Hand-over after the visit to the demolition hire firm

They want a remote-controlled demolition robot with a bucket, to clear rubble from buildings too unsafe to enter. The operator stands at least 10 m away. They would take 30 machines a year. Repairs are done in their own shop, which has a lathe, saw, drilling machine and welding set, so damaged parts must be repairable or replaceable there.

What it has to do:
- Lift 210 kg of rubble in a bucket of at least 80 litres.
- Put the bucket's teeth on the floor 4 m from the centre the arm turns about, ahead and to both sides, and carry the full load there.
- Pull rubble back in a straight line along a wall. That line may lie up to 0.5 m either side of the machine's centre, and the machine must not have to move.
- Dig with the bucket's mouth facing up or down, and set its edge up to 30° askew to follow a crooked wall.
- Stand firm where the ground differs by 200 mm from corner to corner.

Getting there:
- Pass a 1.7 m wide gateway when packed for travel.
- Weigh no more than 3.0 t, the limit of their yard hoist.
- Drive at 2 km/h or more, and climb a 15° ramp.

Site conditions:
- There is no electricity on site. The machine should work five hours before its energy has to be replenished.
- Work is outdoors or in opened-up buildings, in rain and concrete dust.
- An emergency stop to ISO 13850 is needed on the machine and at the operator's hand.
- They own breakers and grapples with 1/2 inch flat-face couplings to ISO 16028, and want to run these later from the same arm.

Cost to build should stay near €75,000. They would rather do some setting up by hand than pay for comfort. Processes and suppliers are open.

# The design

**Four metres out on a narrow machine**

The gateway and the reach pull against each other, so I start there. The rubble is 210 kg and I put the bucket at 110 kg, so 0.32 t hangs about 4.2 m from the slew axis when the arm is stretched. The arm itself I allow 0.5 t at 1.9 m. That is 13 + 9 = 22 kNm on the slewing ring.

Two rubber tracks, 1,400 mm over the belts, suit the gateway. Reaching sideways on tracks alone, the load and arm tip with 0.32 × 3.5 + 0.5 × 1.2 = 1.7 t·m. The remaining 2.1 t resists with 2.1 × 0.70 = 1.5 t·m, so it falls over. Tracks as wide as the gateway would barely balance, 1.6 against 1.8 t·m. I therefore put a folding leg at each corner. With the feet about 1.45 m from the centreline, the same sum is 1.1 against 3.0 t·m. Working at full reach needs the legs down. An interlock must keep the arm drawn in until all four legs are set down, and after that still over any side where they are not swung out, as beside a wall; nor may it let a leg lift while the arm is out. How to sense legs, slew and reach has to be worked out.

Each leg swings on an upright pin and locks at 5, 33, 61 or 89°. An 80 mm cylinder works the hip. Powered knees would need four more cylinders, with valve sections and hoses. The buyer accepts hand work and the price is tight, so each knee gets a pull-out pin with three working holes and one folded. The foot tube also slides to three holes. Nobody may pull these pins inside an unsafe building: unless the buyer's entrances admit the front legs, which span about 3.3 m when lifted for driving, the swing must be powered, costing four more cylinders and valve sections.

With the arm diagonally over a front leg, that foot carries about half of 28.5 kN, say 14 kN, 1.0 m from the hip with the knee in its middle hole: 14 kNm. A 70 mm cylinder would give 77 kN × 156 mm = 12 kNm at 200 bar. Its holding valve would hold about 230 bar, inside the 250 bar rating, but the operator could not raise that corner under full load. The 80 mm cylinder gives 100 kN × 156 mm = 15.6 kNm and holds at about 180 bar. Its 92 mm tube fits the 94 mm bracket, and its stroke ends with the thigh about 20° below level, before the two touch. The feet still reach at least 0.29 m below the tracks. Whether the cylinder lifts the corner is to be tested, since a foot pressed down takes load from its neighbours.

The knee pin is 42CrMo4. The widest knee setting is for the rear legs, where I estimate 11 kN on a foot with the arm out sideways. 11 kN × 0.45 m over an 85 mm radius puts 58 kN on the pin. Half of that, across the 14 mm between plate centres, bends the 24.8 mm pin to about 270 MPa before any shock. S355 would leave too little.

**Power that stays behind**

With no electricity on site, a battery machine would have to leave to recharge, and a battery for five hours strains the price. I choose an 18.5 kW diesel with a 28 cc load-sensing pump. At 3,000 rpm that is 84 L/min. Above roughly 120 bar the power limiter cuts the flow, so several heavy movements at once will be slow.

The pack could ride on the turret as a counterweight. It is over a metre long, though, and its tail would sweep far outside the tracks. Fixed to the chassis, it leaves a turret whose rear corner sweeps only about 640 mm, inside the 700 mm track edge. The price is that the arm must lift over a 1.49 m high pack to work rearwards. Four oil ways and a slip ring cross the slew axis. Tracks and hips have their own six-section valve bank below, and the arm has nine sections above.

The oil tank holds about 40 litres, half a minute of pump flow, so a fan-blown cooler sits under the roof.

Each travel motor gives 1.8 kNm at a belt radius of 154 mm, so the pair pulls 23 kN. The ramp needs 26.5 × sin 15° plus a tenth of the weight for rolling, about 9.5 kN.

**Keeping the stick parallel to the wall**

Slewing a little and turning the bucket back would also reach a line 0.5 m off centre. But as the arm draws in, the bucket follows a slanted radius, and the operator would be correcting two axes by eye all the way. Instead the second boom is a parallelogram: a 780 mm beam and a parallel rod between two knuckles. At 45° it shifts the stick 780 × sin 45° = 552 mm, and the stick still points ahead. Drawing in then needs no correction sideways.

The beam is 120 × 120 × 8 tube. At full reach about 14 kNm bends it, and with its rounded corners 14 kNm / 116,000 mm³ = 121 MPa. The 50 mm yaw pin is worked harder: 84 kN at each ear, 31.5 mm from the bush centre, bends it to about 216 MPa. That settles hardened 42CrMo4 for the pivot pins.

At 200 bar the axes compare as follows:

- **First boom:** it needs 23 kNm stretched out at its lower stop. Two 70 mm cylinders give 154 kN × 209 mm = 32 kNm.
- **Second boom:** it needs 16 kNm stretched. One 80 mm cylinder gives 100 kN × 231 mm = 23 kNm. At its upper stop the lever shrinks to 135 mm, which gives 13.6 kNm, just what a level stick needs there. The cylinder's stroke of 373 mm sets that stop; with 390 mm the boom would rise 8° further, where the lever of 112 mm gives only 11 kNm. Raised past upright, the boom could also fall backward if the cylinder let go. A heel on each side of the lower knuckle therefore meets the first boom's lift boss about 1° past the stop; without it they would meet only some 28° past it.
- **Offset:** with the second boom steep, 5.7 kN × 0.55 m = 3.1 kNm. The weakest pull is 43 kN × 119 mm = 5.1 kNm.
- **Stick:** it needs 8.4 kNm when level. It has 12.8 kNm stretched, but 8.3 kNm fully folded, where the lever is 121 mm.
- **Tool pitch:** it needs about 3 kNm. The linkage gives at least 4.7 kNm.
- **Slew:** 240 N m × 62 at one-third efficiency is 5 kNm. Standing 5° out of level takes 1.9 kNm.

The wrist adds ±40° of tilt for crooked walls and a half turn of roll each way, so the mouth can face up or down. Tilt has 1.85 kNm at its weakest end against about 1.6 kNm with a full bucket hanging. Roll has about 2.1 kNm (88 N m × 73 at one third) against 0.6 kNm. Both slew and roll use bought worm drives, which hold without a brake.

**Plate, because thirty a year pays for no patterns**

Castings would suit the knuckles, but patterns spread over 30 machines cost too much. Nearly every structural part is laser-cut or plasma-cut S355, flat or folded, welded with sawn tube. This asks for flat outlines, parallel bends and open weld access. Covers and panels are mild steel. The bucket's lip and teeth are 450 HB wear steel, and its shell is rolled plate.

Welding distorts, so most surfaces that matter are machined afterwards. The ring seat and turret base are faced, and the bosses are bored. The travel drive's pilot bore is milled while its plate is still loose. Pivot pins come in 30, 40 and 50 mm only, with bought PTFE-lined bushes. A welded flag and one M8 bolt hold nearly every pin, so it comes out with one spanner. The buyer's lathe can turn a replacement, but hardening has to be sent out.

**Hoses, wiring and the stop**

Most arm hoses climb behind the first boom in two bundles and end partly on manifolds on the stick. Oil for breakers passes through a swivel in the roll drive, so rolling cannot wind up its hoses. The coupler carries the two flat-face couplings.

Two identical driver boards sit in IP66 boxes, one in the power pack and one in the turret cabinet, linked by CAN to a bought radio receiver. The red button and a receiver safety relay share one loop. The receiver is bought with its transmitter, whose stop button opens that relay. Opening it drops the supply to the valve coils and the fuel solenoid. There are no joint encoders; the operator watches the bucket.

**Building and servicing**

The chassis is welded with its track beams, then gets its valves and tracks. Legs, power pack, turret, booms, stick, wrist and bucket follow. A roof hatch reaches the fuel cap and oil filter, and a deck hatch reaches the chassis valves. The bucket comes off by pulling one clip and one pin, and lifts out of its hooks.

**Check against the brief**

- **210 kg load:** met by the arm at full reach, with 32 against 23 kNm at the first boom and 23 against 16 kNm at the second. The hips' hold under it, about 180 of 250 bar, is to be tested. At 200 bar the stick would fall about 1% short when level and fully folded, and the second boom would have no margin at its upper stop. Their valve sections are therefore set to 220 bar, for 9.1 against 8.4 kNm and 15.0 against 13.6 kNm; both lifts are to be tried with a full bucket.
- **80 litres:** met; 0.20 m² × 0.514 m is about 100 litres.
- **Teeth on the floor at 4 m:** met, about 4.4 m.
- **Line 0.5 m off centre:** met, 552 mm on the weaker side.
- **Mouth up or down, edge 30° askew:** met, ±180° and ±40°.
- **200 mm uneven ground:** the hips have the travel, but standing firm is missed. Until the interlock is worked out, nothing keeps the arm in while a leg is up. Holding under load is to be tested, above all when one foot goes light and its neighbour takes more.
- **Buildings too unsafe to enter:** missed where an entrance is narrower than the 3.3 m over the lifted front legs, since someone must then swing them out inside. Whether the swing must be powered, and how, has to be worked out once the buyer's entrances are known.
- **1.7 m gateway:** met, about 1.50 m over the knee-pin handles with the legs folded lengthwise.
- **3.0 t:** estimated at 2.7 t; to be tested on a scale.
- **2 km/h and 15° ramp:** met, 2.5 km/h and 23 kN of pull.
- **Five hours:** 24 litres at about 3 L/h suggests eight; to be tested.
- **10 m radio distance, rain and dust:** to be tested.
- **Emergency stop:** missed. There is a button on the machine and one on the transmitter, but one relay on the chassis board ends the loop. It could stick, so two monitored relays in series must replace it. The plate behind the machine's red button is light grey and must become yellow. How the board checks the relays before a restart has to be worked out, and conformity is then to be tested.
- **Flat-face couplings:** fitted; whether a breaker gets enough oil through the 13 mm hoses and 10 mm pipes is to be tested. Each breaker or grapple also needs ears that fit this coupler.
- **Repair in the buyer's shop:** partly met. Tube and plate can be mended there and pins turned, but pins go out for hardening and new profiled plates come as cut blanks. Pins must be turned from bar bought quenched and tempered; stocking blanks is a question to the buyer. A boss welded in anew must be bored in place, which the shop's lathe and drilling machine cannot do; whether the buyer gets a portable boring bar or sends such parts out has to be asked too.
- **€75,000:** not costed; suppliers' prices and shop hours have to be added up before release. Hand-set knees, cut plate, three pin sizes, bought drives and steering by eye serve it; the interlock's sensors and any powered leg swing add to it.

**Legs and stop still unsafe**

The interlock, a powered leg swing, the two monitored stop relays and the yellow plate are not in the model that follows. Interlock, relays and plate hold up its release, and so does the leg swing unless the buyer's entrances are wide enough.

design.py (build123d, millimetres) builds the pieces and their assembly, and ends with product, the parts list, where each made piece names the folder of its shop programs. Its other words: bodies: what moves as one, the first standing still; joins: how the copies of a body hold; joints: a tree, each at 0 in the pose drawn; loops: pins that close a linkage; couples: gears, screws, belts and cables; cables: drawn only; order: each copy with the way it comes from, and how far; show: about six seconds of the product at work; bends: pressed aside as the other moves; carries: the load of its use; yearly: how many are made in a year; spec: the ratings, loads, sizes and flows of such a product; drives: what moves each axis; tools: tool points with their payload. Part 1 of 4:

FILE: design.py
"""Radio-controlled demolition robot: two tracks, four spider legs, an offset arm, a tilting and rolling wrist, a bucket."""
import math
from collections import defaultdict, namedtuple

from build123d import *


# ---------------------------------------------------------------- pose, degrees (pitches from the horizontal)
SLEW, BOOM_PITCH, KNUCKLE_PITCH, OFFSET, STICK_PITCH, TOOL_PITCH = -63, 108.5, 40, -45, 1, -12
LEG_POSES = {"front right": (1, -1, 61, 1), "front left": (1, 1, 61, 1), "rear right": (-1, -1, 33, 0), "rear left": (-1, 1, 33, 0)}  # end, side, swing, knee hole

# ---------------------------------------------------------------- fits
PIN_PLAY = 0.05  # comes off the pin
LOCK_PLAY = 0.2  # comes off a pin that is pulled by hand
WELD_GAP = 0.4  # round what is welded into a cut hole
END_PLAY = 1  # a boss in its fork
CLEAR = {3: 3.4, 4: 4.5, 5: 5.5, 6: 6.6, 8: 9, 10: 11, 12: 13.5, 16: 17.5}
PITCH = {3: 0.5, 4: 0.7, 5: 0.8, 6: 1, 8: 1.25, 10: 1.5, 12: 1.75, 16: 2}
BUSH = {30: (34, 30), 40: (44, 40), 50: (55, 40)}  # ISO 3547 wrapped bushes: outside and length by pin
BUSH_OVER = 0.07  # their press in an H7 seat
BOSS, COLLAR_D = {30: 55, 40: 70, 50: 80}, 74  # outside by pin
FLAG_T, FLAG_REACH = 4, {30: 36, 40: 44, 50: 52}  # from a pin to the bolt of its flag
PIN_PROUD = 4
CLINCH_HOLE = 8.7  # for an M6 self-clinching nut, where a sheet is too thin for a thread
LOCK_D, CLIP_WIRE, CLIP_SEAT, CLIP_OUT = 25, 4, 20, 2.3  # pins that are pulled by hand; their tips take a DIN 11024 clip

S355, S235, WEAR, CRMO, C45 = "structural steel S355", "mild steel S235", "wear steel 450 HB", "alloy steel 42CrMo4", "steel C45"
BLACK, OLIVE, GREY, WORN, ZINC = "#202125 paint", "#3b3d27 paint", "#4a4e54 paint", "#8c8c8e paint", "zinc steel"
X, Y, Z = Vector(1, 0, 0), Vector(0, 1, 0), Vector(0, 0, 1)
PIECES = {}


def made(name, material=S355, finish=BLACK, **more):
    """Enters a made piece in the parts list."""
    PIECES[name] = {"folder": name.lower().replace(" ", "_"), "material": material, "finish": finish, **more}
    return lambda maker: maker


def bought(name, sold_as, **more):
    """Enters a bought piece in the parts list."""
    PIECES[name] = {"bought": sold_as, **more}
    return lambda maker: maker


# ================================================================ features that many pieces share
Eye = namedtuple("Eye", "x y r")


def polar(radius, angle, about=(0, 0)):
    return about[0] + radius * math.cos(math.radians(angle)), about[1] + radius * math.sin(math.radians(angle))


def ring(diameter, count, start=0):
    return [polar(diameter / 2, start + 360 * k / count) for k in range(count)]


def rect(x0, x1, y0, y1, r=0):
    return [(x0, y0, r), (x1, y0, r), (x1, y1, r), (x0, y1, r)]


def both_sides(half):
    """An outline that is symmetric about the x axis, from its upper half."""
    return half + [Eye(c.x, -c.y, c.r) if isinstance(c, Eye) else (c[0], -c[1], *c[2:]) for c in reversed(half)]


def outline(corners):
    """A sketch through corners: (x, y) sharp, (x, y, r) rounded, Eye(x, y, r) an arc about that point."""
    if sum(a[0] * b[1] - b[0] * a[1] for a, b in zip(corners, corners[1:] + corners[:1])) < 0:
        corners = corners[::-1]
    sides = []
    for a, b in zip(corners, corners[1:] + corners[:1]):
        ra, rb = getattr(a, "r", 0), getattr(b, "r", 0)
        out = math.degrees(math.atan2(b[1] - a[1], b[0] - a[0]) - math.acos((ra - rb) / math.dist(a[:2], b[:2])))
        sides.append([Vector(polar(ra, out, a)), Vector(polar(rb, out, b)), Vector(polar(1, out + 90))])
    for k, corner in enumerate(corners):
        if len(corner) == 3 and not isinstance(corner, Eye):
            back = corner[2] * math.tan(math.radians(sides[k - 1][2].get_angle(sides[k][2])) / 2)
            sides[k - 1][1] -= sides[k - 1][2] * back
            sides[k][0] += sides[k][2] * back
    with BuildSketch() as sketch:
        with BuildLine():
            for k, (start, end, _) in enumerate(sides):
                if (start - sides[k - 1][1]).length > 1e-6:
                    TangentArc(sides[k - 1][1], start, tangent=sides[k - 1][2])
                Line(start, end)
        make_face()
    return sketch.sketch


def plate(corners, thickness, holes=(), windows=()):
    """A flat plate about z = 0, with round holes (x, y, d) and windows."""
    with BuildPart() as part:
        extrude(outline(corners), amount=thickness / 2, both=True)
        for window in windows:
            extrude(outline(window), amount=thickness, both=True, mode=Mode.SUBTRACT)
        for x, y, d in holes:
            with Locations((x, y)):
                Hole(d / 2)
    return part.part


def folded(rows, thickness, axes, holes=(), radius=None):
    """A sheet with parallel bends. A row (a, b, c0, c1) is a corner of its middle line and the sheet's two edges there, on the three axes given.
    A hole is (point, diameter) or (point, length, width along the bends, corner radius)."""
    first, second, along = axes
    middle = (radius or 1.5 * thickness) + thickness / 2
    points = [first * row[0] + second * row[1] for row in rows]
    ways = [(b - a).normalized() for a, b in zip(points, points[1:])]
    turns = [0, *(a.get_angle(b) for a, b in zip(ways, ways[1:])), 0]
    backs = [middle * math.tan(math.radians(turn) / 2) for turn in turns]
    with BuildPart() as part:
        for k, way in enumerate(ways):
            end = (points[k + 1] - points[k]).length - backs[k + 1]
            with BuildSketch(Plane(points[k], x_dir=way, z_dir=way.cross(along))):
                Polygon((backs[k], rows[k][2]), (end, rows[k + 1][2]), (end, rows[k + 1][3]), (backs[k], rows[k][3]), align=None)
            extrude(amount=thickness / 2, both=True)
            if turns[k + 1] > 0.01:
                low, high = rows[k + 1][2:]
                about, start = way.cross(ways[k + 1]).normalized(), points[k] + way * end
                with BuildSketch(Plane(start + along * (low + high) / 2, x_dir=along, z_dir=way)):
                    Rectangle(high - low, thickness)
                revolve(axis=Axis(start + about.cross(way) * middle, about), revolution_arc=turns[k + 1])
        for point, *size in holes:
            flat = Vector(point) - along * Vector(point).dot(along)
            k = min(range(len(ways)), key=lambda i: (flat - points[i]).length + (flat - points[i + 1]).length - (points[i + 1] - points[i]).length)
            with BuildSketch(Plane(point, x_dir=ways[k], z_dir=ways[k].cross(along))):
                Circle(size[0] / 2) if len(size) == 1 else RectangleRounded(*size)
            extrude(amount=2 * thickness, both=True, mode=Mode.SUBTRACT)
    return part.part


def box_tube(width, height, wall, start, end, holes=()):
    """A length of hollow section along x, with cross holes (x, d) along y."""
    with BuildPart() as part:
        with BuildSketch(Plane.YZ.offset(start)):
            RectangleRounded(width, height, 2 * wall)
            RectangleRounded(width - 2 * wall, height - 2 * wall, wall, mode=Mode.SUBTRACT)
        extrude(amount=end - start)
        for x, d in holes:
            rod((x, -width, 0), (x, width, 0), d, Mode.SUBTRACT)
    return part.part


def section(profile):
    """A half section (radius, z), ready to revolve about z."""
    with BuildSketch(Plane.XZ) as sketch:
        with BuildLine():
            Polyline(*profile, close=True)
        make_face()
    return sketch.sketch


def turned(profile):
    with BuildPart() as part:
        revolve(section(profile), Axis.Z)
    return part.part


def sleeve(outside, bore, length, edge=1):
    """A ring about z = 0, with a lead-in at each edge."""
    with BuildPart() as part:
        Cylinder(outside / 2, length)
        Hole(bore / 2)
        chamfer(part.edges().filter_by(GeomType.CIRCLE), edge)
    return part.part


def boss(pin, fork):
    """The seat of two bushes, for a fork of that clear width."""
    return sleeve(BOSS[pin], BUSH[pin][0], fork - END_PLAY)


def block(x0, x1, y0, y1, z0, z1, r=0, mode=Mode.ADD):
    """Adds a block, its upright edges rounded by r, to the part being built."""
    extrude(outline(rect(x0, x1, y0, y1, r)).moved(Pos(0, 0, z0)), amount=z1 - z0, dir=Z, mode=mode)


def rod(start, end, d, mode=Mode.ADD):
    """Adds a cylinder between two points to the part being built."""
    start, end = Vector(start), Vector(end)
    with Locations(Plane((start + end) / 2, z_dir=end - start).location):
        Cylinder(d / 2, (end - start).length, mode=mode)


def tapped(d, mouths, way, depth):
    """The tapped holes of a bought unit."""
    return [{"male": False, "d": d, "pitch": PITCH[d], "from": tuple(Vector(p)), "to": tuple(Vector(p) + way * depth)} for p in mouths]


def tap(threads):
    for thread in threads:
        rod(thread["from"], thread["to"], thread["d"], Mode.SUBTRACT)


def pin_holes(at, pin, flag):
    """A pin's hole, and the M8 thread for its flag in the direction given."""
    return [(*at, pin), (*polar(FLAG_REACH[pin], flag, at), 8)]


def collar_holes(at, flag):
    """The seat of a welded collar for a 50 mm pin, and the thread for its flag."""
    return [(*at, COLLAR_D + WELD_GAP), pin_holes(at, 50, flag)[1]]


def boss_hole(at, pin):
    return *at, BOSS[pin] + WELD_GAP


def sized(points, d):
    return [(*p, d) for p in points]


# ================================================================ pins, bushes and screws
def pivot_pin(d, grip):
    """z = 0 is the outer face of the lug that carries the flag; the pin runs to -z."""
    with BuildPart() as part:
        rod((0, 0, FLAG_T + PIN_PROUD), (0, 0, -grip - PIN_PROUD), d - PIN_PLAY)
        chamfer(part.edges().filter_by(GeomType.CIRCLE), 1)
    return part.part


def flag(d):
    return plate([Eye(0, 0, d / 2 + 8), Eye(FLAG_REACH[d], 0, 12)], FLAG_T, [(0, 0, d + WELD_GAP / 2), (FLAG_REACH[d], 0, CLEAR[8])])


def headed_pin(grip, clip=True):
    """A pin that is pulled by hand; its head bears at z = 0."""
    r, head, tip, seat = (LOCK_D - LOCK_PLAY) / 2, 17, -grip - 14, CLIP_SEAT / 2
    with BuildPart() as part:
        revolve(section([(0, tip), (seat - 2, tip), (seat, tip + 2), (seat, -grip), (r, 2.5 - grip), (r, 0), (head, 0), (head, 7), (head - 1, 8), (0, 8)]), Axis.Z)
        if clip:
            rod((-head, 0, -grip - CLIP_OUT), (head, 0, -grip - CLIP_OUT), CLIP_WIRE + 0.5, Mode.SUBTRACT)
    return part.part


def bow_handle(span, height, wire):
    """A U of round bar that stands on z = 0."""
    with BuildPart() as part:
        with BuildLine(Plane.XZ) as path:
            FilletPolyline((-span / 2, 0), (-span / 2, height), (span / 2, height), (span / 2, 0), radius=1.6 * wire)
        with BuildSketch(Plane((-span / 2, 0, 0))):
            Circle(wire / 2)
        sweep(path=path.line)
    return part.part


def grommet(hole, sheet, lip):
    return turned(both_sides([(hole / 2 - lip, sheet / 2 + lip), (hole / 2 + lip, sheet / 2 + lip), (hole / 2 + lip, sheet / 2), (hole / 2, sheet / 2)]))


def hex_bolt(d, length):
    flats, head = {8: (13, 5.3), 10: (16, 6.4), 12: (18, 7.5), 16: (24, 10)}[d]
    with BuildPart() as part:
        with BuildSketch():
            RegularPolygon(flats / 2, 6, major_radius=False)
        extrude(amount=head)
        rod((0, 0, 0), (0, 0, -length), d)
    return part.part


def cap_screw(d, length):
    head, key = {3: (5.5, 2.5), 4: (7, 3), 6: (10, 5), 8: (13, 6), 10: (16, 8), 12: (18, 10), 16: (24, 14)}[d]
    with BuildPart() as part:
        revolve(section([(0, -length), (d / 2, -length), (d / 2, 0), (head / 2, 0), (head / 2, d), (0, d)]), Axis.Z)
        with BuildSketch(Plane.XY.offset(d)):
            RegularPolygon(key / 2, 6, major_radius=False)
        extrude(amount=-0.55 * d, mode=Mode.SUBTRACT)
    return part.part


def button_screw(d, length):
    r, high, key = 0.875 * d, 0.55 * d, {6: 4, 8: 5}[d]
    with BuildPart() as part:
        revolve(section([(0, -length), (d / 2, -length), (d / 2, 0), (r, 0), (r, 0.15 * high), (0.8 * r, 0.62 * high), (0.48 * r, high), (0, high)]), Axis.Z)
        with BuildSketch(Plane.XY.offset(high)):
            RegularPolygon(key / 2, 6, major_radius=False)
        extrude(amount=-0.6 * high, mode=Mode.SUBTRACT)
    return part.part


@bought("Clinch nut", "CLINCH M6")
def make_clinch_nut():
    return turned([(3, -0.9), (CLINCH_HOLE / 2, -0.9), (CLINCH_HOLE / 2, 0), (5.5, 0), (5.5, 4), (3, 4)])


@bought("R clip", "R-clip 4 mm, for 16 to 20 mm pin, DIN11024, zinc-plated", material="spring steel", finish=ZINC, grams=15, flexible=True)
def make_r_clip():
    grip, loop, bend, y = (CLIP_SEAT + CLIP_WIRE) / 2 + 0.05, 2.4 * CLIP_WIRE, 2 * CLIP_WIRE, 3.2 * CLIP_WIRE
    x = math.sqrt((grip + bend) ** 2 - y ** 2)
    back = -x - math.sqrt((bend + loop) ** 2 - (y - loop) ** 2)
    f, g, tip = loop / (loop + bend), grip / (grip + bend), 78 + back - loop - CLIP_WIRE / 2
    with BuildPart() as clip:
        with BuildLine() as wire:
            Line((tip, 0), (back, 0))
            a = TangentArc((back, 0), (back + f * (-x - back), loop + f * (y - loop)), tangent=(-1, 0))
            b = TangentArc(a @ 1, (-g * x, g * y), tangent=a % 1)
            c = TangentArc(b @ 1, (g * x, g * y), tangent=b % 1)
            TangentArc(c @ 1, (x + 0.77 * bend, y - 0.64 * bend), tangent=c % 1)
        with BuildSketch(Plane((tip, 0, 0), z_dir=-X)):
            Circle(CLIP_WIRE / 2)
        sweep(path=wire.line)
    return clip.part


@bought("Bush 30", "steel-backed PTFE plain bearing ISO 3547, 30 x 34 x 30", material="mild steel strip with sintered bronze and PTFE lining", finish="tin-plated steel", grams=45)
def make_bush_30():
    return sleeve(BUSH[30][0] + BUSH_OVER, 30, BUSH[30][1], 0.5)


@made("Flag 30")
def make_flag_30():
    return flag(30)


@bought("Bush 40", "steel-backed PTFE plain bearing ISO 3547, 40 x 44 x 40", material="mild steel strip with sintered bronze and PTFE lining", finish="tin-plated steel", grams=79)
def make_bush_40():
    return sleeve(BUSH[40][0] + BUSH_OVER, 40, BUSH[40][1], 0.5)


@made("Flag 40")
def make_flag_40():
    return flag(40)


@bought("Bush 50", "steel-backed PTFE plain bearing ISO 3547, 50 x 55 x 40", material="mild steel strip with sintered bronze and PTFE lining", finish="tin-plated steel", grams=124)
def make_bush_50():
    return sleeve(BUSH[50][0] + BUSH_OVER, 50, BUSH[50][1], 0.5)


@made("Flag 50")
def make_flag_50():
    return flag(50)


@bought("Bolt M8x12", "ISO4017 M8x12")
def make_bolt_m8x12():
    return hex_bolt(8, 12)


@bought("Bolt M8x16", "ISO4017 M8x16")
def make_bolt_m8x16():
    return hex_bolt(8, 16)


@bought("Bolt M8x20", "ISO4017 M8x20")
def make_bolt_m8x20():
    return hex_bolt(8, 20)


@bought("Bolt M10x20", "ISO4017 M10x20")
def make_bolt_m10x20():
    return hex_bolt(10, 20)


@bought("Bolt M10x25", "ISO4017 M10x25")
def make_bolt_m10x25():
    return hex_bolt(10, 25)


@bought("Bolt M10x30", "ISO4017 M10x30")
def make_bolt_m10x30():
    return hex_bolt(10, 30)


@bought("Bolt M12x25", "ISO4017 M12x25")
def make_bolt_m12x25():
    return hex_bolt(12, 25)


@bought("Bolt M12x35", "ISO4017 M12x35")
def make_bolt_m12x35():
    return hex_bolt(12, 35)


@bought("Bolt M16x40", "ISO4017 M16x40")
def make_bolt_m16x40():
    return hex_bolt(16, 40)


@bought("Bolt M16x45", "ISO4017 M16x45")
def make_bolt_m16x45():
    return hex_bolt(16, 45)


@bought("Button screw M6x10", "ISO7380 M6x10")
def make_button_screw_m6x10():
    return button_screw(6, 10)


@bought("Button screw M6x12", "ISO7380 M6x12")
def make_button_screw_m6x12():
    return button_screw(6, 12)


@bought("Button screw M8x12", "ISO7380 M8x12")
def make_button_screw_m8x12():
    return button_screw(8, 12)


@bought("Button screw M8x16", "ISO7380 M8x16")
def make_button_screw_m8x16():
    return button_screw(8, 16)


@bought("Cap screw M3x8", "ISO4762 M3x8")
def make_cap_screw_m3x8():
    return cap_screw(3, 8)


@bought("Cap screw M4x12", "ISO4762 M4x12")
def make_cap_screw_m4x12():
    return cap_screw(4, 12)


@bought("Cap screw M6x40", "ISO4762 M6x40")
def make_cap_screw_m6x40():
    return cap_screw(6, 40)


@bought("Cap screw M8x60", "ISO4762 M8x60")
def make_cap_screw_m8x60():
    return cap_screw(8, 60)


@bought("Cap screw M10x30", "ISO4762 M10x30")
def make_cap_screw_m10x30():
    return cap_screw(10, 30)


@bought("Cap screw M12x30", "ISO4762 M12x30")
def make_cap_screw_m12x30():
    return cap_screw(12, 30)


@bought("Cap screw M12x35", "ISO4762 M12x35")
def make_cap_screw_m12x35():
    return cap_screw(12, 35)


# ================================================================ cylinders
# closed: pin to pin; tail, nose: the barrel's ends from its pin (a tail behind the pin makes it a trunnion cylinder); valve: where the holding valve sits
# The ends of the stroke are the joint's stops, and come before its links meet
Ram = namedtuple("Ram", "bore tube rod closed stroke tail nose pin base_width eye_width valve")
RAMS = {
    "Hip": Ram(80, 92, 40, 620, 252, 32, 400, 30, 93, 69, 100),
    "Lift": Ram(70, 85, 40, 690, 410, 62, 600, 40, 67, 57, 510),
    "Knuckle": Ram(80, 95, 45, 608, 373, 58, 540, 40, 61, 61, 470),
    "Offset": Ram(63, 75, 35, 476, 310, 42, 418, 30, 49, 49, 350),
    "Stick": Ram(80, 95, 45, 170, 393, -490, 45, 40, 151, 61, -85),
    "Tool": Ram(80, 95, 45, 750, 490, 50, 690, 40, 61, 61, 610),
    "Tilt": Ram(50, 60, 30, 80, 205, -275, 25, 30, 109, 39, -110),
}
RAM_CAP, RAM_PISTON, VALVE_HIGH, VALVE_LONG = 12, 34, 32, 90  # cap and piston
PORT_D, PORT_HIGH = 16.7, 6  # G3/8


def ram_ports(ram):
    return ram.valve, max(ram.tail + 30, ram.nose - 30, key=lambda x: abs(x - ram.valve))


def ram_entry(name, part):
    ram = RAMS[name]
    tube = (ram.tube ** 2 - ram.bore ** 2) * (ram.nose - ram.tail) + 110 * ram.bore ** 2
    shaft = ram.rod ** 2 * (ram.closed - ram.tail + 60) + RAM_PISTON * ram.bore ** 2
    finish, grams = {"barrel": (OLIVE, tube * 0.0062), "rod": ("chrome", shaft * 0.0062), "valve": (ZINC, 1100)}[part]
    mount = "trunnion and eye" if ram.tail < 0 else "eye ends"
    ports = [{"male": part == "valve", "d": PORT_D, "pitch": 1.337, "from": (x, 0, ram.tube / 2 + PORT_HIGH), "to": (x, 0, ram.tube / 2 - 2)} for x in ram_ports(ram) if part != "rod"]
    return dict(name=f"{name} {part}", threads=ports, sold_as=f"hydraulic cylinder {ram.bore}/{ram.rod} x {ram.stroke}, {mount} for {ram.pin} mm pins, with load-holding valve, 250 bar",
                material="steel", finish=finish, grams=round(grams, -2))


def ram_eye(ram, x, width, neck):
    rod((x, -width / 2, 0), (x, width / 2, 0), BOSS[ram.pin])
    block(min(x, neck), max(x, neck), -ram.rod / 2 - 2, ram.rod / 2 + 2, -ram.rod / 2 - 2, ram.rod / 2 + 2)
    rod((x, -width, 0), (x, width, 0), ram.pin + PIN_PLAY, Mode.SUBTRACT)


def ram_barrel(ram):
    with BuildPart() as part:
        rod((ram.tail, 0, 0), (ram.nose, 0, 0), ram.tube)
        chamfer(part.edges().filter_by(GeomType.CIRCLE), 3)
        if ram.tail > 0:
            ram_eye(ram, 0, ram.base_width, ram.tail + 1)
        else:
            rod((0, -ram.base_width / 2, 0), (0, ram.base_width / 2, 0), ram.pin + 18)
            for s in (-1, 1):
                rod((0, s * ram.tube / 2, 0), (0, s * ram.base_width, 0), ram.pin + PIN_PLAY, Mode.SUBTRACT)
        for x in ram_ports(ram):
            rod((x, 0, 0), (x, 0, ram.tube / 2 + PORT_HIGH), 28)
            rod((x, 0, ram.tube / 2 - 2), (x, 0, ram.tube), PORT_D, Mode.SUBTRACT)
        floor = ram.tail + RAM_CAP
        rod((floor, 0, 0), (floor + RAM_PISTON + ram.stroke, 0, 0), ram.bore, Mode.SUBTRACT)
        rod((floor, 0, 0), (ram.nose, 0, 0), ram.rod + 0.1, Mode.SUBTRACT)
    return part.part


def ram_rod(ram):
    floor, neck = ram.tail + RAM_CAP, ram.closed - BOSS[ram.pin] / 2 - 8
    with BuildPart() as part:
        rod((floor, 0, 0), (floor + RAM_PISTON, 0, 0), ram.bore - 0.1)
        rod((floor, 0, 0), (neck + 1, 0, 0), ram.rod)
        ram_eye(ram, ram.closed, ram.eye_width, neck)
    return part.part


def ram_valve(ram):
    """The holding valve on one port, and the steel pipe to the other."""
    top, far = ram.tube / 2, ram_ports(ram)[1]
    way = math.copysign(1, far - ram.valve)
    with BuildPart() as part:
        block(ram.valve - VALVE_LONG / 2, ram.valve + VALVE_LONG / 2, -22, 22, top + PORT_HIGH, top + VALVE_HIGH, 3)
        block(far - 11, far + 11, -11, 11, top + PORT_HIGH, top + 28)
        rod((ram.valve, 0, top + 17), (far, 0, top + 17), 12)
        rod((ram.valve, 0, top + 17), (ram.valve + way * (VALVE_LONG / 2 + 22), 0, top + 17), 22)
        for x in ram_ports(ram):
            rod((x, 0, top - 2), (x, 0, top + 10), PORT_D)  # banjo bolts
    return part.part


@bought(**ram_entry("Hip", "barrel"))
def make_hip_barrel():
    return ram_barrel(RAMS["Hip"])


@bought(**ram_entry("Hip", "rod"))
def make_hip_rod():
    return ram_rod(RAMS["Hip"])


@bought(**ram_entry("Hip", "valve"))
def make_hip_valve():
    return ram_valve(RAMS["Hip"])


@bought(**ram_entry("Lift", "barrel"))
def make_lift_barrel():
    return ram_barrel(RAMS["Lift"])


@bought(**ram_entry("Lift", "rod"))
def make_lift_rod():
    return ram_rod(RAMS["Lift"])


@bought(**ram_entry("Lift", "valve"))
def make_lift_valve():
    return ram_valve(RAMS["Lift"])


@bought(**ram_entry("Knuckle", "barrel"))
def make_knuckle_barrel():
    return ram_barrel(RAMS["Knuckle"])


@bought(**ram_entry("Knuckle", "rod"))
def make_knuckle_rod():
    return ram_rod(RAMS["Knuckle"])


@bought(**ram_entry("Knuckle", "valve"))
def make_knuckle_valve():
    return ram_valve(RAMS["Knuckle"])


@bought(**ram_entry("Offset", "barrel"))
def make_offset_barrel():
    return ram_barrel(RAMS["Offset"])


@bought(**ram_entry("Offset", "rod"))
def make_offset_rod():
    return ram_rod(RAMS["Offset"])


@bought(**ram_entry("Offset", "valve"))
def make_offset_valve():
    return ram_valve(RAMS["Offset"])


@bought(**ram_entry("Stick", "barrel"))
def make_stick_barrel():
    return ram_barrel(RAMS["Stick"])


@bought(**ram_entry("Stick", "rod"))
def make_stick_rod():
    return ram_rod(RAMS["Stick"])


@bought(**ram_entry("Stick", "valve"))
def make_stick_valve():
    return ram_valve(RAMS["Stick"])


@bought(**ram_entry("Tool", "barrel"))
def make_tool_barrel():
    return ram_barrel(RAMS["Tool"])


@bought(**ram_entry("Tool", "rod"))
def make_tool_rod():
    return ram_rod(RAMS["Tool"])


@bought(**ram_entry("Tool", "valve"))
def make_tool_valve():
    return ram_valve(RAMS["Tool"])


@bought(**ram_entry("Tilt", "barrel"))
def make_tilt_barrel():
    return ram_barrel(RAMS["Tilt"])


@bought(**ram_entry("Tilt", "rod"))
def make_tilt_rod():
    return ram_rod(RAMS["Tilt"])


@bought(**ram_entry("Tilt", "valve"))
def make_tilt_valve():
    return ram_valve(RAMS["Tilt"])


# ================================================================ tracks
TRACK_Y, BELT_W, BELT_LINKS = 575, 250, 53
CORD, POCKET_MOUTH, POCKET_FLOOR, POCKET_W, POCKET_DEEP = 12, 64, 55, 18, 18  # the cords' depth; a pocket between two drive bars takes two teeth
SPROCKET, IDLER, WHEEL_R = (-780, 215), (785, 215), 142
CARCASS, TREAD, GUIDE_H, GUIDE_Y = 25, 18, 22, (18, 40)
ROLLER_R, CARRIER_R, IDLER_TREAD, IDLER_FLANGE = 55, 35, WHEEL_R - GUIDE_H - 1, GUIDE_Y[0] - 3
AXLE_THREAD = (12, 22)  # size, depth
ROLLERS = [(-380 + 262 * k, TREAD + CARCASS + ROLLER_R) for k in range(4)]
CARRIERS = [(x, SPROCKET[1] + WHEEL_R - CARRIER_R) for x in (-218, 312)]
BEAM_X, BEAM_Z, BEAM_HALF, BEAM_GAP, BEAM_T = (-603, 842), (176, 296), 85, 42, 6
BEAM_MID = sum(BEAM_Z) / 2
ROLLER_HALF, CARRIER_HALF, SKIRT_X, SKIRT_Z = 60, 48, (-600, 635), 62
SKIRT_SCREWS = [(x + dx, 135) for x, _ in ROLLERS for dx in (-58, 58)] + [(-580, 135), (612, 135)]
GREASE_WINDOW, GREASE_SCREWS = 165, (100, 230)
REACTION_X, YOKE_X, YOKE_PLAY, TENSIONER_Z = 255, 605, 0.8, 228
DRIVE_PILOT, DRIVE_CIRCLE, SPROCKET_TEETH, SPROCKET_T = 160, 192, 25, 15
DRIVE_BOLTS = ring(DRIVE_CIRCLE, 9)
DRIVE_FLANGE, MOTOR_PLATE_T = 70, 20  # the drive's seat, from the belt's middle
MOTOR_PLATE_BACK, DRIVE_BORE = DRIVE_FLANGE + MOTOR_PLATE_T, DRIVE_PILOT + 0.5
FIXTURE_SCREWS = ring(DRIVE_CIRCLE, 3, 60)  # hold the motor plate while its bore is milled
TRAVEL_DRIVE = "hydraulic travel motor 12 cc with planetary gearbox 53:1 and spring brake, 1800 N m"
CASE_THREADS = tapped(12, [(*p, -DRIVE_FLANGE) for p in DRIVE_BOLTS], Z, 22)
HUB_THREADS = tapped(12, [(*p, -SPROCKET_T / 2) for p in DRIVE_BOLTS], -Z, 20)
TENSIONER_THREADS = tapped(10, [(x, 0, YOKE_X - REACTION_X) for x in (-22, 22)], -Z, 20)


@bought("Belt", "rubber track belt 250 x 53 links, steel corded", material="rubber", finish="#2b2a29 rubber", grams=68000)
def make_belt():
    def loop(out):
        return outline([Eye(*SPROCKET, WHEEL_R + out), Eye(-500, ROLLERS[0][1], ROLLER_R + out), Eye(520, ROLLERS[0][1], ROLLER_R + out), Eye(*IDLER, WHEEL_R + out)])

    def stations(out, shift):
        wire = loop(out).wire()
        rear = wire.param_at_point(polar(WHEEL_R + out, 180, SPROCKET))
        return [Location(wire @ u, math.degrees(math.atan2((wire % u).Y, (wire % u).X))) for u in ((rear + (k + shift) / BELT_LINKS) % 1 for k in range(BELT_LINKS))]

    outer, inner = loop(CARCASS + TREAD), loop(0)
    with BuildPart() as part:
        for way, shift in ((1, 0), (-1, 0.5)):  # staggered tread bars
            with BuildSketch():
                add(outer)
                add(inner, mode=Mode.SUBTRACT)
                with Locations(stations(CARCASS + TREAD, shift)):
                    Rectangle(34, 2 * TREAD, mode=Mode.SUBTRACT)
            extrude(amount=way * BELT_W / 2)
        for z in (GUIDE_Y[0], -GUIDE_Y[1]):  # guide horns
            with BuildSketch(Plane.XY.offset(z)):
                with Locations(stations(0, 0)):
                    Rectangle(30, 2 * GUIDE_H - 2)
            extrude(amount=GUIDE_Y[1] - GUIDE_Y[0])
        with BuildSketch():
            with Locations(stations(CORD, 0.5)):
                flank = [(POCKET_FLOOR / 2, CORD - POCKET_DEEP), (POCKET_MOUTH / 2, CORD), (POCKET_MOUTH / 2, 2 * CORD)]
                Polygon(*flank, *((-x, y) for x, y in reversed(flank)), align=None)
        extrude(amount=POCKET_W / 2, both=True, mode=Mode.SUBTRACT)
    return part.part


@made("Track channel")
def make_track_channel():
    web, half = BEAM_HALF - BEAM_T / 2, (BEAM_Z[1] - BEAM_Z[0] - BEAM_T) / 2
    rows = [(BEAM_GAP, -half, *BEAM_X), (web, -half, *BEAM_X), (web, half, *BEAM_X), (BEAM_GAP, half, *BEAM_X)]
    return folded(rows, BEAM_T, (Y, Z, X), [((GREASE_WINDOW, web, 0), 40, 100, 10)] + [((x, web, 0), 6) for x in GREASE_SCREWS])


@made("Beam end")
def make_beam_end():
    return plate(rect(-MOTOR_PLATE_BACK, MOTOR_PLATE_BACK, 140, BEAM_Z[1] + 6, 4), 12)


@made("Motor plate")
def make_motor_plate():
    x = BEAM_X[0] - 12 - SPROCKET[0]
    return plate([Eye(0, 0, 118), (x, -68), (x, 80)], MOTOR_PLATE_T, [(0, 0, DRIVE_BORE), *sized(DRIVE_BOLTS, CLEAR[12]), *sized(FIXTURE_SCREWS, CLEAR[5])])


def beam_inside(play):
    half = BEAM_HALF - BEAM_T - play
    return rect(-half, half, BEAM_Z[0] + BEAM_T + play, BEAM_Z[1] - BEAM_T - play, 11)


@made("Reaction plate")
def make_reaction_plate():
    return plate(beam_inside(0), 15, [(0, TENSIONER_Z, 30.5)])


@made("Roller plate")
def make_roller_plate():
    return plate(rect(*SKIRT_X, SKIRT_Z, BEAM_Z[0]), 10, sized(ROLLERS, CLEAR[12]) + sized(SKIRT_SCREWS, 8))


@made("Carrier lug")
def make_carrier_lug():
    foot = BEAM_Z[1] - CARRIERS[0][1]
    return plate([(-55, foot), (55, foot), (55, foot + 6), Eye(0, 0, 22), (-55, foot + 6)], 10, [(0, 0, CLEAR[12])])


@made("Skirt", S235)
def make_skirt():
    notches = [c for x, z in ROLLERS for c in ((x - 40, SKIRT_Z), (x - 40, z + 18, 3), (x + 40, z + 18, 3), (x + 40, SKIRT_Z))]
    top = BEAM_Z[0] - 10
    return plate([(SKIRT_X[0], SKIRT_Z, 8), *notches, (SKIRT_X[1], SKIRT_Z, 8), (SKIRT_X[1], top), (SKIRT_X[0], top)], 6, sized(SKIRT_SCREWS, CLEAR[8]))


@made("Grease cover", S235)
def make_grease_cover():
    return plate(rect(GREASE_WINDOW - 80, GREASE_WINDOW + 80, -48, 24, 8), 4, [(x, 0, CLEAR[6]) for x in GREASE_SCREWS])


def axle_threads(half):
    d, depth = AXLE_THREAD
    return tapped(d, [(0, 0, half)], -Z, depth) + tapped(d, [(0, 0, -half)], Z, depth)


def roller_axle(d, half):
    with BuildPart() as part:
        Cylinder(d / 2, 2 * half)
        Cylinder(d / 2 + 5, 10)
        tap(axle_threads(half))
    return part.part


def roller_shell(radius, hub, half, axle):
    with BuildPart() as part:
        Cylinder(radius, 2 * GUIDE_Y[0] - 6)
        chamfer(part.edges().filter_by(GeomType.CIRCLE), 3)
        Cylinder(hub, 2 * half)
        Hole(axle / 2 + 0.04)
        Cylinder(axle / 2 + 5.5, 10.2, mode=Mode.SUBTRACT)
    return part.part


@bought("Roller axle", "track roller 110, sealed, oil filled", material="steel", finish=BLACK, grams=650, threads=axle_threads(ROLLER_HALF))
def make_roller_axle():
    return roller_axle(30, ROLLER_HALF)


@bought("Roller", "track roller 110, sealed, oil filled", material="hardened steel", finish=BLACK, grams=3500)
def make_roller():
    return roller_shell(ROLLER_R, 32, ROLLER_HALF - 6, 30)


@bought("Carrier axle", "carrier roller 70, sealed, oil filled", material="steel", finish=BLACK, grams=280, threads=axle_threads(CARRIER_HALF))
def make_carrier_axle():
    return roller_axle(22, CARRIER_HALF)


@bought("Carrier", "carrier roller 70, sealed, oil filled", material="hardened steel", finish=BLACK, grams=800)
def make_carrier():
    return roller_shell(CARRIER_R, 22, 16, 22)


@bought("Travel motor", TRAVEL_DRIVE, material="ductile iron", finish=BLACK, grams=24000, threads=CASE_THREADS)
def make_travel_motor():
    with BuildPart() as part:
        revolve(section([(0, -205), (62, -205), (70, -195), (70, -100), (DRIVE_PILOT / 2, -90), (DRIVE_PILOT / 2, -DRIVE_FLANGE), (108, -DRIVE_FLANGE), (108, -46), (78, -46), (78, -33),
                         (40, -33), (40, 0), (50, 0), (50, 20), (0, 20)]), Axis.Z)
        tap(CASE_THREADS)
    return part.part


@bought("Travel hub", TRAVEL_DRIVE, material="ductile iron", finish=BLACK, grams=11000, threads=HUB_THREADS)
def make_travel_hub():
    seat = -SPROCKET_T / 2
    with BuildPart() as part:
        revolve(section([(40.05, -32.8), (108, -32.8), (108, seat), (DRIVE_PILOT / 2, seat), (DRIVE_PILOT / 2, 12), (72, 16), (70, 50), (56, 56), (56, 80), (51, 82), (51, 114), (45, 120),
                         (0, 120), (0, 20.2), (50.5, 20.2), (50.5, -0.2), (40.05, -0.2)]), Axis.Z)
        tap(HUB_THREADS)
    return part.part


@made("Sprocket", WEAR, "#4b463e paint")
def make_sprocket():
    step, seat = 360 / SPROCKET_TEETH, 3  # a drive bar sits on the flat between two teeth
    teeth = [c for k in range(SPROCKET_TEETH) for c in (Eye(*polar(WHEEL_R + 9, k * step), 5), *((*polar(WHEEL_R, (k + 0.5) * step + a), 1) for a in (-seat, seat)))]
    return plate(teeth, SPROCKET_T, [(0, 0, DRIVE_BORE), *sized(DRIVE_BOLTS, CLEAR[12])])


@made("Idler", C45, "#4b463e paint")
def make_idler():
    bore, face = BUSH[40][0] / 2, BUSH[40][1]
    half = [(bore, face - 1), (bore + 1, face), (IDLER_TREAD - 2, face), (IDLER_TREAD, face - 2), (IDLER_TREAD, IDLER_FLANGE), (WHEEL_R - 3, IDLER_FLANGE), (WHEEL_R, IDLER_FLANGE - 3)]
    return turned(both_sides(half))


@made("Idler axle", CRMO, "steel")
def make_idler_axle():
    with BuildPart() as part:
        Cylinder((40 - PIN_PLAY) / 2, 2 * (BEAM_HALF - BEAM_T - YOKE_PLAY))
        chamfer(part.edges().filter_by(GeomType.CIRCLE), 1)
    return part.part


@made("Yoke arm")
def make_yoke_arm():
    return plate(rect(YOKE_X + 15, IDLER[0] + 50, BEAM_Z[0] + BEAM_T + YOKE_PLAY, BEAM_Z[1] - BEAM_T - YOKE_PLAY), 15, [(*IDLER, 40)])


@made("Yoke bridge")
def make_yoke_bridge():
    return plate(beam_inside(YOKE_PLAY), 15, [(0, TENSIONER_Z + dz, CLEAR[10]) for dz in (-22, 22)])


@bought("Tensioner", "track tensioner: grease cylinder with preloaded recoil spring, 25 kN", material="steel", finish=GREY, grams=8000, threads=TENSIONER_THREADS)
def make_tensioner():
    length = YOKE_X - REACTION_X
    coils = [p for k in range(9) for p in ((26, 112 + 23 * k), (36, 112 + 23 * k), (40, 119 + 23 * k), (36, 126 + 23 * k), (26, 126 + 23 * k))]
    with BuildPart() as part:
        revolve(section([(0, -70), (7, -70), (7, -40), (15, -40), (15, 0), (30, 0), (30, 95), (42, 95), (42, 107), (26, 107), *coils,
                         (26, length - 28), (42, length - 28), (42, length), (0, length)]), Axis.Z)
        tap(TENSIONER_THREADS)
    return part.part


# ================================================================ chassis
CHASSIS_X, CHASSIS_Y, SIDE_Z, SIDE_T = 790, 300, (440, 538), 12
DECK_T, SEAT_T = 10, 12
DECK_TOP = SIDE_Z[1] + DECK_T
TUB_X, TUB_Z, TUB_T = 950, (340, 452), 8
CROSS_X, SLEW_X = (-300, 480), 370
BEARER_X = (SLEW_X - 190, SLEW_X + 190)  # under the slewing ring
ROOT, ROOT_R, SWING_LOCK_R, SWING_STEPS = (1040, 560), 50, 110, (5, 33, 61, 89)
SWING_PIN = 40
WING_T, WEB_T, WEB_X = 12, 8, 1068
WING_Z = (TUB_Z[1], SIDE_Z[1] + WING_T)
RISER_X, RISER_Y, RISER_T, RISER_BOLTS = -508, 270, 20, (700, 900, 1190)
PACK_Z, PACK_RAIL_Y = 572, 290
NOSE_X, NOSE_Y, NOSE_Z, NOSE_T = (1270, 1415), 280, (470, 636), 6
NOSE_SCREWS = [(y, z) for y in (-245, 0, 245) for z in (NOSE_Z[0] + 22, NOSE_Z[1] - 22)]
LINE_X, LINE_Y, LINE_Z, LINE_CLAMPS = (-350, 590), -CHASSIS_Y - 16, 500, (-220, 430)
TUB_COVER_SCREWS = [(y, z) for y in (-255, 255) for z in (378, 425)]
CHASSIS_BANK_X = -265
TRAVEL_WAYS, TRAVEL_WAY_D = [(SPROCKET[0] + 80, y, TUB_Z[0] + TUB_T / 2) for y in (-150, 150)], 80
LEG_WAYS, LEG_WAY_D = [(-180, 395), (180, 395)], 50
SWIVEL_BOLTS = ring(150, 4, 45)


@made("Tub", S235)
def make_tub():
    y, z = CHASSIS_Y - SIDE_T - TUB_T / 2, TUB_Z[0] + TUB_T / 2
    rows = [(a, b, -TUB_X, TUB_X) for a, b in ((-y, TUB_Z[1]), (-y, z), (y, z), (y, TUB_Z[1]))]
    hose_ways = [(p, TRAVEL_WAY_D) for p in TRAVEL_WAYS]
    return folded(rows, TUB_T, (Y, Z, X), hose_ways + [((CHASSIS_BANK_X + a, b, z), CLEAR[8]) for a, b in bank_feet(CHASSIS_SECTIONS)])


@made("Tub frame")
def make_tub_frame():
    half = CHASSIS_Y - SIDE_T
    return plate(rect(-half, half, *TUB_Z, 4), 8, sized(TUB_COVER_SCREWS, 8), [rect(-232, 232, TUB_Z[0] + 16, TUB_Z[1] - 14, 8)])


@made("Tub cover", S235)
def make_tub_cover():
    return plate(rect(-280, 280, TUB_Z[0] + 4, TUB_Z[1] - 10, 6), 4, sized(TUB_COVER_SCREWS, CLEAR[8]) + sized(LEG_WAYS, LEG_WAY_D))


@bought("Floor grommet", "open grommet for an 80 mm hole in 8 mm plate", material="rubber NBR", finish="black rubber", grams=20)
def make_floor_grommet():
    return grommet(TRAVEL_WAY_D, TUB_T, 3)


@bought("Cover grommet", "open grommet for a 50 mm hole in 4 mm sheet", material="rubber NBR", finish="black rubber", grams=9)
def make_cover_grommet():
    return grommet(LEG_WAY_D, 4, 2.5)


@made("Chassis side")
def make_chassis_side():
    return plate(rect(-CHASSIS_X, CHASSIS_X, *SIDE_Z), SIDE_T, [(-680, 492, 64)] + [(x, LINE_Z + dz, 6) for x in LINE_CLAMPS for dz in (-16, 16)], [rect(650, 730, 474, 514, 19)])


@made("Cross beam")
def make_cross_beam():
    return box_tube(120, 150, 8, BEAM_HALF - TRACK_Y, TRACK_Y - BEAM_HALF)


@made("Deck bearer")
def make_deck_bearer():
    half, low = CHASSIS_Y - SIDE_T - TUB_T, TUB_Z[0] + TUB_T
    corners = [(-half, low, 25), (half, low, 25), (half, SIDE_Z[1]), (-half, SIDE_Z[1])]
    return plate(corners, 10, [(0, 465, 80)], [rect(y, y + 125, 385, 470, 30) for y in (-245, 120)])


@made("Deck")
def make_deck():
    ring_threads = [(SLEW_X + x, y, SLEW_DRIVE.bolt) for x, y in SLEW_DRIVE.ring_bolts]
    return plate(rect(-CHASSIS_X, CHASSIS_X, -CHASSIS_Y - 8, CHASSIS_Y + 8), DECK_T, [(SLEW_X, 0, 190), *ring_threads, *sized(HATCH_SCREWS, 8)], [rect(-475, -55, -200, 200, 20), rect(-755, -565, -75, 40, 20)])


HATCH_SCREWS = [(x, y) for x in (-440, -90) for y in (-218, 218)]  # over the chassis valves


@made("Deck hatch", S235)
def make_deck_hatch():
    return plate(rect(-478, -40, -232, 232, 10), 3, sized(HATCH_SCREWS, CLEAR[8]))


@made("Ring seat")
def make_ring_seat():
    with BuildPart() as part:
        Cylinder(228, SEAT_T)
        Hole(55)
        with Locations(SLEW_DRIVE.ring_bolts):
            Hole(16 / 2)
        with Locations(SWIVEL_BOLTS):
            Hole(10 / 2)
    return part.part


def wing_outline():
    x, y = ROOT
    return both_sides([(CHASSIS_X, CHASSIS_Y + 15), (x - 140, y - 110, 60), (x - 140, y + ROOT_R, 45), Eye(x, y, ROOT_R)])


@made("Wing top")
def make_wing_top():
    locks = [polar(SWING_LOCK_R, 180 + step, ROOT) for step in SWING_STEPS]
    holes = [(x, s * y, d) for s in (-1, 1) for x, y, d in [boss_hole(ROOT, SWING_PIN), *sized(locks, LOCK_D)]]
    return plate(wing_outline(), WING_T, holes, [rect(850, 1010, y, y + 220, 20) for y in (-260, 40)])


@made("Wing bottom")
def make_wing_bottom():
    corners = both_sides([(CHASSIS_X, CHASSIS_Y + 30), Eye(*ROOT, ROOT_R)])
    return plate(corners, WING_T, [boss_hole((ROOT[0], s * ROOT[1]), SWING_PIN) for s in (-1, 1)])


@made("Wing inner web", S235)
def make_wing_inner_web():
    x = CHASSIS_X + WEB_T / 2
    half = [polar(45, 225, ROOT), (x, ROOT[1] - ROOT[0] + x)]
    return folded([(*p, WING_Z[0] + WING_T, SIDE_Z[1]) for p in both_sides(half)], WEB_T, (X, Y, Z))


@made("Wing outer web")
def make_wing_outer_web():
    return plate(rect(35 - ROOT[1], ROOT[1] - 35, WING_Z[0] + WING_T, SIDE_Z[1]), WEB_T)


@made("Wing rib")
def make_wing_rib():
    """Carries the tub's wall on through the wing."""
    return plate(rect(CHASSIS_X + WEB_T, WEB_X - WEB_T / 2, WING_Z[0] + WING_T, SIDE_Z[1]), WING_T)


@made("Root boss")
def make_root_boss():
    return boss(SWING_PIN, EAR_Z[1] - EAR_Z[0])


@made("Riser post")
def make_riser_post():
    return plate(rect(-36, 36, DECK_TOP, 1240), RISER_T, [(0, z, CLEAR[12]) for z in RISER_BOLTS])


@made("Riser gusset")
def make_riser_gusset():
    x = RISER_X + RISER_T
    return plate([(x, 660), (-422, 660, 20), (-422, DECK_TOP), (-278, DECK_TOP), (-384, 772, 10), (x, 820)], 15)


@made("Pack pad")
def make_pack_pad():
    return plate(rect(-60, 60, WING_Z[1], PACK_Z), 20)


@made("Nose arm")
def make_nose_arm():
    x = WEB_X + WEB_T / 2
    return plate([(x, 474), (NOSE_X[1] - NOSE_T, 480), (NOSE_X[1] - NOSE_T, 560), (NOSE_X[0], 560), (ROOT[0] + 70, 530), (x, 530)], 12)


@made("Nose", S235)
def make_nose():
    x = NOSE_X[1] - NOSE_T / 2
    return folded([(*p, *NOSE_Z) for p in both_sides([(NOSE_X[0], NOSE_Y), (x, NOSE_Y)])], NOSE_T, (X, Y, Z), [((x, *p), 6) for p in NOSE_SCREWS])


@made("Nose lid", S235)
def make_nose_lid():
    return plate(both_sides([(NOSE_X[0], NOSE_Y), (NOSE_X[1] - NOSE_T / 2, NOSE_Y, 2 * NOSE_T)]), 4)


@made("Nose plate", S235, OLIVE)
def make_nose_plate():
    return plate(rect(12 - NOSE_Y, NOSE_Y - 12, *NOSE_Z, 6), 3, sized(NOSE_SCREWS, CLEAR[6]))


@made("Drawbar")
def make_drawbar():
    z = TUB_Z[0]
    return plate([(700, z), (700, z - 15), (960, z - 45), (1020, z - 10, 30), (1130, z - 10, 10), (1150, z - 50, 20), (1215, z - 50, 30), (1215, z + 40, 30), (985, z + 40, 10), (985, z, 8)], 20, [(1178, z - 4, 36)])


@bought("Steel line", "hydraulic steel pipe 16 x 2 with two cutting-ring unions", material="steel", finish=ZINC, grams=850)
def make_steel_line():
    with BuildPart() as part:
        rod((LINE_X[0], 0, 0), (LINE_X[1], 0, 0), 16)
        for x in (LINE_X[0], LINE_X[1] - 55):
            with BuildSketch(Plane.YZ.offset(x)):
                RegularPolygon(14, 6)
            extrude(amount=55)
        rod((LINE_X[0], 0, 0), (LINE_X[1], 0, 0), 12, Mode.SUBTRACT)
    return part.part


def clamp_half(lower):
    with BuildPart() as part:
        block(-14, 14, -23, 23, 0, 30, 3)
        rod((-14, 0, 16), (14, 0, 16), 16, Mode.SUBTRACT)
        block(-15, 15, -24, 24, *((16, 30) if lower else (0, 16.4)), mode=Mode.SUBTRACT)
        with Locations((0, -16), (0, 16)):
            Hole(CLEAR[6] / 2)
    return part.part


@bought("Pipe clamp", "pipe clamp 16 mm, DIN 3015", material="aluminium", finish="aluminium", grams=45)
def make_pipe_clamp():
    return clamp_half(lower=True)


@bought("Pipe clamp cap", "pipe clamp 16 mm, DIN 3015", material="aluminium", finish="aluminium", grams=40)
def make_pipe_clamp_cap():
    return clamp_half(lower=False)


CHASSIS_SECTIONS, TURRET_SECTIONS, BANK_PITCH, BANK_HIGH, PORT_Y = 6, 9, 40, 95, 25


def bank_half(sections):
    return sections * BANK_PITCH / 2 + 44


def bank_feet(sections):
    return [(s * (bank_half(sections) - 22), y) for s in (-1, 1) for y in (-40, 40)]


def bank_port(sections, k, y=0):
    """The top of section k; -1 is the inlet."""
    return Vector((k - (sections - 1) / 2) * BANK_PITCH, y, BANK_HIGH + 14)


def bank_threads(sections):
    return tapped(8, bank_feet(sections), Z, 16)


def valve_bank(sections):
    half = bank_half(sections)
    with BuildPart() as part:
        block(-half, half, -55, 55, 0, BANK_HIGH, 6)
        for k in range(-1, sections):
            x = bank_port(sections, k).X
            if k >= 0:
                block(x - 18, x + 18, -135, 135, 22, 62)  # the two proportional coils
            for y in (-PORT_Y, PORT_Y):
                rod((x, y, BANK_HIGH), bank_port(sections, k, y), 24)
        tap(bank_threads(sections))
    return part.part


@bought("Chassis valves", "load-sensing proportional valve bank, 6 sections with dump valve, 12 V 1.5 A coils, 250 bar", material="cast iron", finish=GREY, grams=27000, threads=bank_threads(CHASSIS_SECTIONS))
def make_chassis_valves():
    return valve_bank(CHASSIS_SECTIONS)


@bought("Turret valves", "load-sensing proportional valve bank, 9 sections, 12 V 1.5 A coils, 250 bar", material="cast iron", finish=GREY, grams=37500, threads=bank_threads(TURRET_SECTIONS))
def make_turret_valves():
    return valve_bank(TURRET_SECTIONS)


# ================================================================ legs
HIP, HIP_RAM, HIP_RANGE = (120, 522), (25, 660), (-20, 70)  # in the bracket: out from the swing axis, height
EAR_Z, EAR_T, LEG_FORK, CHEEK_T = (WING_Z[0] - 3, WING_Z[1] + 3), 20, 94, 20
KNEE, THIGH_RAM, THIGH_START, THIGH_END = (760, 0), (730, 190), 45, 565  # in the thigh, from the hip
THIGH_HIGH, THIGH_WALL = 100, 6
THIGH_CAP_IN, THIGH_VENT = 9, (0, -30, 6)  # from the tube's mouth to a cap's middle
LEG_W, THIGH_RISE, HORN_T, KNEE_T, DOUBLER_T = 70, 15, 12, 10, 6
KNEE_LOCK_R, KNEE_STEPS, KNEE_RANGE, SWING_RANGE = 85, (-57, -85, -113, -180), (-182, -45), (-2, 92)  # the last hole holds the shin folded under the thigh
SHIN_RISE, SHIN_PIN, FOOT_PIN, FOOT_END, FOOT_W, SOLE_T = 95, 550, 648, 690, 60, 10
PIN_HANDLE, SHIN_HANDLE = (24, 55, 5), (90, 52, 8)  # span, height, wire

@made("Bracket cheek")
def make_bracket_cheek():
    low, throat = EAR_Z[0] - EAR_T, ROOT_R + 5
    corners = [(-15, low), (125, low, 25), Eye(*HIP, 42), Eye(*HIP_RAM, 34), (-15, 600), (-15, EAR_Z[1]), (throat, EAR_Z[1], 8), (throat, EAR_Z[0], 8), (-15, EAR_Z[0])]
    return plate(corners, CHEEK_T, pin_holes(HIP, 30, -90) + pin_holes(HIP_RAM, 30, -90))


@made("Upper ear")
def make_upper_ear():
    half = LEG_FORK / 2
    return plate([(ROOT_R + 5, -half), (ROOT_R + 5, half), (-30, half, 30), Eye(-SWING_LOCK_R, 0, 30), (-30, -half, 30)], EAR_T, [(0, 0, SWING_PIN), (-SWING_LOCK_R, 0, LOCK_D)])


@made("Lower ear")
def make_lower_ear():
    return plate(both_sides([(ROOT_R + 5, LEG_FORK / 2), (-56, LEG_FORK / 2, 36)]), EAR_T, pin_holes((0, 0), SWING_PIN, 0))


@made("Bracket web")
def make_bracket_web():
    return plate(rect(-LEG_FORK / 2, LEG_FORK / 2, EAR_Z[0] - EAR_T, EAR_Z[1] + EAR_T), 10)


@made("Thigh tube")
def make_thigh_tube():
    return box_tube(LEG_W, THIGH_HIGH, THIGH_WALL, THIGH_START, THIGH_END)


@made("Thigh cap")
def make_thigh_cap():
    """Keeps the tube's end square when the foot twists the leg."""
    y, z = ((size - WELD_GAP) / 2 - THIGH_WALL for size in (LEG_W, THIGH_HIGH))
    return plate(rect(-y, y, -z, z, THIGH_WALL), THIGH_WALL, [THIGH_VENT])


@made("Hip doubler")
def make_hip_doubler():
    return plate([Eye(0, 0, 44), (70, -30), (195, -30, 35), (195, 60, 45), (50, 60, 20)], DOUBLER_T, [boss_hole((0, 0), 30)])


@made("Thigh horn")
def make_thigh_horn():
    return plate([(310, -30, 35), (THIGH_END, -30), (660, 40, 30), (700, 48), Eye(*THIGH_RAM, 36), (625, 112, 150), (500, 60, 200), (310, 60, 45)], HORN_T, pin_holes(THIGH_RAM, 30, -125))


@made("Knee plate")
def make_knee_plate():
    locks = [polar(KNEE_LOCK_R, step, KNEE) for step in KNEE_STEPS]
    corners = [(495, -32, 25), (600, -42, 200), (715, -114, 40), (848, -108, 36), (785, 122, 35), (650, 105, 150), (495, 58, 25)]
    return plate(corners, KNEE_T, pin_holes(KNEE, 30, 90) + sized(locks, LOCK_D))


@made("Leg boss")
def make_leg_boss():
    return boss(30, LEG_FORK)


@made("Shin tube")
def make_shin_tube():
    return box_tube(LEG_W, LEG_W, 4.5, -30, 585, [(SHIN_PIN, LOCK_D)])


@made("Shin cheek")
def make_shin_cheek():
    corners = [Eye(0, 0, 42), Eye(KNEE_LOCK_R, 0, 32), (200, 52, 200), (380, 66, 25), (380, 126, 25), (-105, 126, 30)]
    return plate(corners, DOUBLER_T, [boss_hole((0, 0), 30), (KNEE_LOCK_R, 0, LOCK_D)])


@made("Shin collar")
def make_shin_collar():
    return plate(rect(-70, 32, -30, 30, 8), DOUBLER_T, [(0, 0, LOCK_D)])


@made("Shin handle", S235)
def make_shin_handle():
    return bow_handle(*SHIN_HANDLE)


@made("Foot tube")
def make_foot_tube():
    return box_tube(FOOT_W, FOOT_W, 6, 200, FOOT_END, [(x, LOCK_D) for x in (SHIN_PIN - 200, SHIN_PIN - 100, SHIN_PIN, FOOT_PIN)])  # spare holes


@made("Sole")
def make_sole():
    return plate(rect(-FOOT_W / 2, FOOT_W / 2, -FOOT_W / 2, FOOT_W / 2, 6), SOLE_T)


@made("Swing lock", S355, ZINC)
def make_swing_lock():
    return headed_pin(EAR_Z[1] + EAR_T - SIDE_Z[1] + 3, clip=False)


@made("Knee lock", CRMO, ZINC)
def make_knee_lock():
    return headed_pin(LEG_FORK + 2 * KNEE_T)


@made("Foot lock", S355, ZINC)
def make_foot_lock():
    return headed_pin(LEG_W + 2 * DOUBLER_T)


@made("Toe pin", S355, ZINC)
def make_toe_pin():
    return headed_pin(FOOT_W)  # takes a pad for soft ground


@made("Lock handle", S235, ZINC)
def make_lock_handle():
    return bow_handle(*PIN_HANDLE)


# ================================================================ power pack
PACK_REAR, PACK_Y, PACK_TOP, PANEL_T = -1590, 477, 1330, 3  # inside the panels
FLOOR_T, FLOOR_Y, FLOOR_REAR = 5, 335, -1428
FLOOR_Z = PACK_Z + 60
FLOOR_TOP = FLOOR_Z + FLOOR_T
BULKHEAD_X, BULKHEAD_Y, BULKHEAD_TOP = RISER_X - 12, 325, 1248
WAIST_Z, REAR_KNEE_Z, SHOULDER_X, ROOF_KNEE_X = 740, 853, -727, -820
ROOF_SLOPE = Vector(BULKHEAD_X - ROOF_KNEE_X, 0, BULKHEAD_TOP + 4 - PACK_TOP)
FILLER_X, FILLER_SCREWS = -700, [(x, y) for x in (-96, 96) for y in (-220, 220)]  # fuel cap and oil filter lie under a hatch
POST_X, RIB_X, RIB_T = -1535, -1158, 8
PANEL_SCREWS = [(POST_X, 1283), (POST_X, 1083), (RIB_X, 1283), (RIB_X, 1083), (RIB_X, 883)]
ROOF_SCREWS = [(x, y) for x in (PACK_REAR + 25, RIB_X) for y in (-410, 410)]
VENT_X, WINDOW_X, VENT_Z, VENT_SIZE = -1245, -978, 1137, 155
SERVICE_X, SERVICE_Z = (-888, -738), (785, 1060)
SERVICE_SCREWS = [(x, z) for x in (SERVICE_X[0] + 14, SERVICE_X[1] - 14) for z in (SERVICE_Z[0] + 14, SERVICE_Z[1] - 14)]
CHEEK_FROM, CHEEK_TO = Vector(SHOULDER_X, -PACK_Y - PANEL_T / 2), Vector(BULKHEAD_X - 2, -FLOOR_Y - 8)  # the right panel's slanted front
CHEEK_WAY = (CHEEK_TO - CHEEK_FROM).normalized()
STOP_FACE = Plane(CHEEK_FROM + CHEEK_WAY * 165 + Z * 768, x_dir=CHEEK_WAY, z_dir=CHEEK_WAY.cross(Z)).offset(PANEL_T / 2)
STOP_SCREWS = [(x, y) for x in (-56, 56) for y in (-48, 48)]
FAN_X, FAN_D, FAN_WIRES = -1290, 480, (-975, -60)
COOLER_BOLTS = [(FAN_X + x, y) for x, y in ring(560, 4, 45)]
FAN_BOLTS = [(FAN_X + x, y) for x, y in ring(506, 4)]
CAP_X, CAP_EAVE, CAP_RIDGE = (-1603, -915), (335, 1380), (275, 1492)
CAP_SCREWS_X, CAP_POSTS_X, CAP_POST_Y, CAP_RAIL_Z = (-1588, -1462, -1352, -1146, -930), (-1520, -1020), 300, 1382
CAP_SLOPE = Vector(0, CAP_RIDGE[0] - CAP_EAVE[0], CAP_RIDGE[1] - CAP_EAVE[1]).normalized()
CAP_OUT = CAP_SLOPE.cross(X)
ENGINE_AT, MOUNT_H, CRANK_Z, BELL_Y = (-1255, -110), 40, 150, 290
ENGINE_FEET = [(x, y) for x in (-140, 140) for y in (-110, 190)]
PUMP_BOLTS = [(x, CRANK_Z) for x in (-73, 73)]  # SAE B two-bolt flange, 101.6 pilot
ENGINE_THREADS = tapped(12, [(x, BELL_Y, z) for x, z in PUMP_BOLTS], -Y, 25)
MOUNT_THREADS = tapped(10, [(0, 0, 0)], Z, 17) + tapped(10, [(0, 0, MOUNT_H)], -Z, 17)
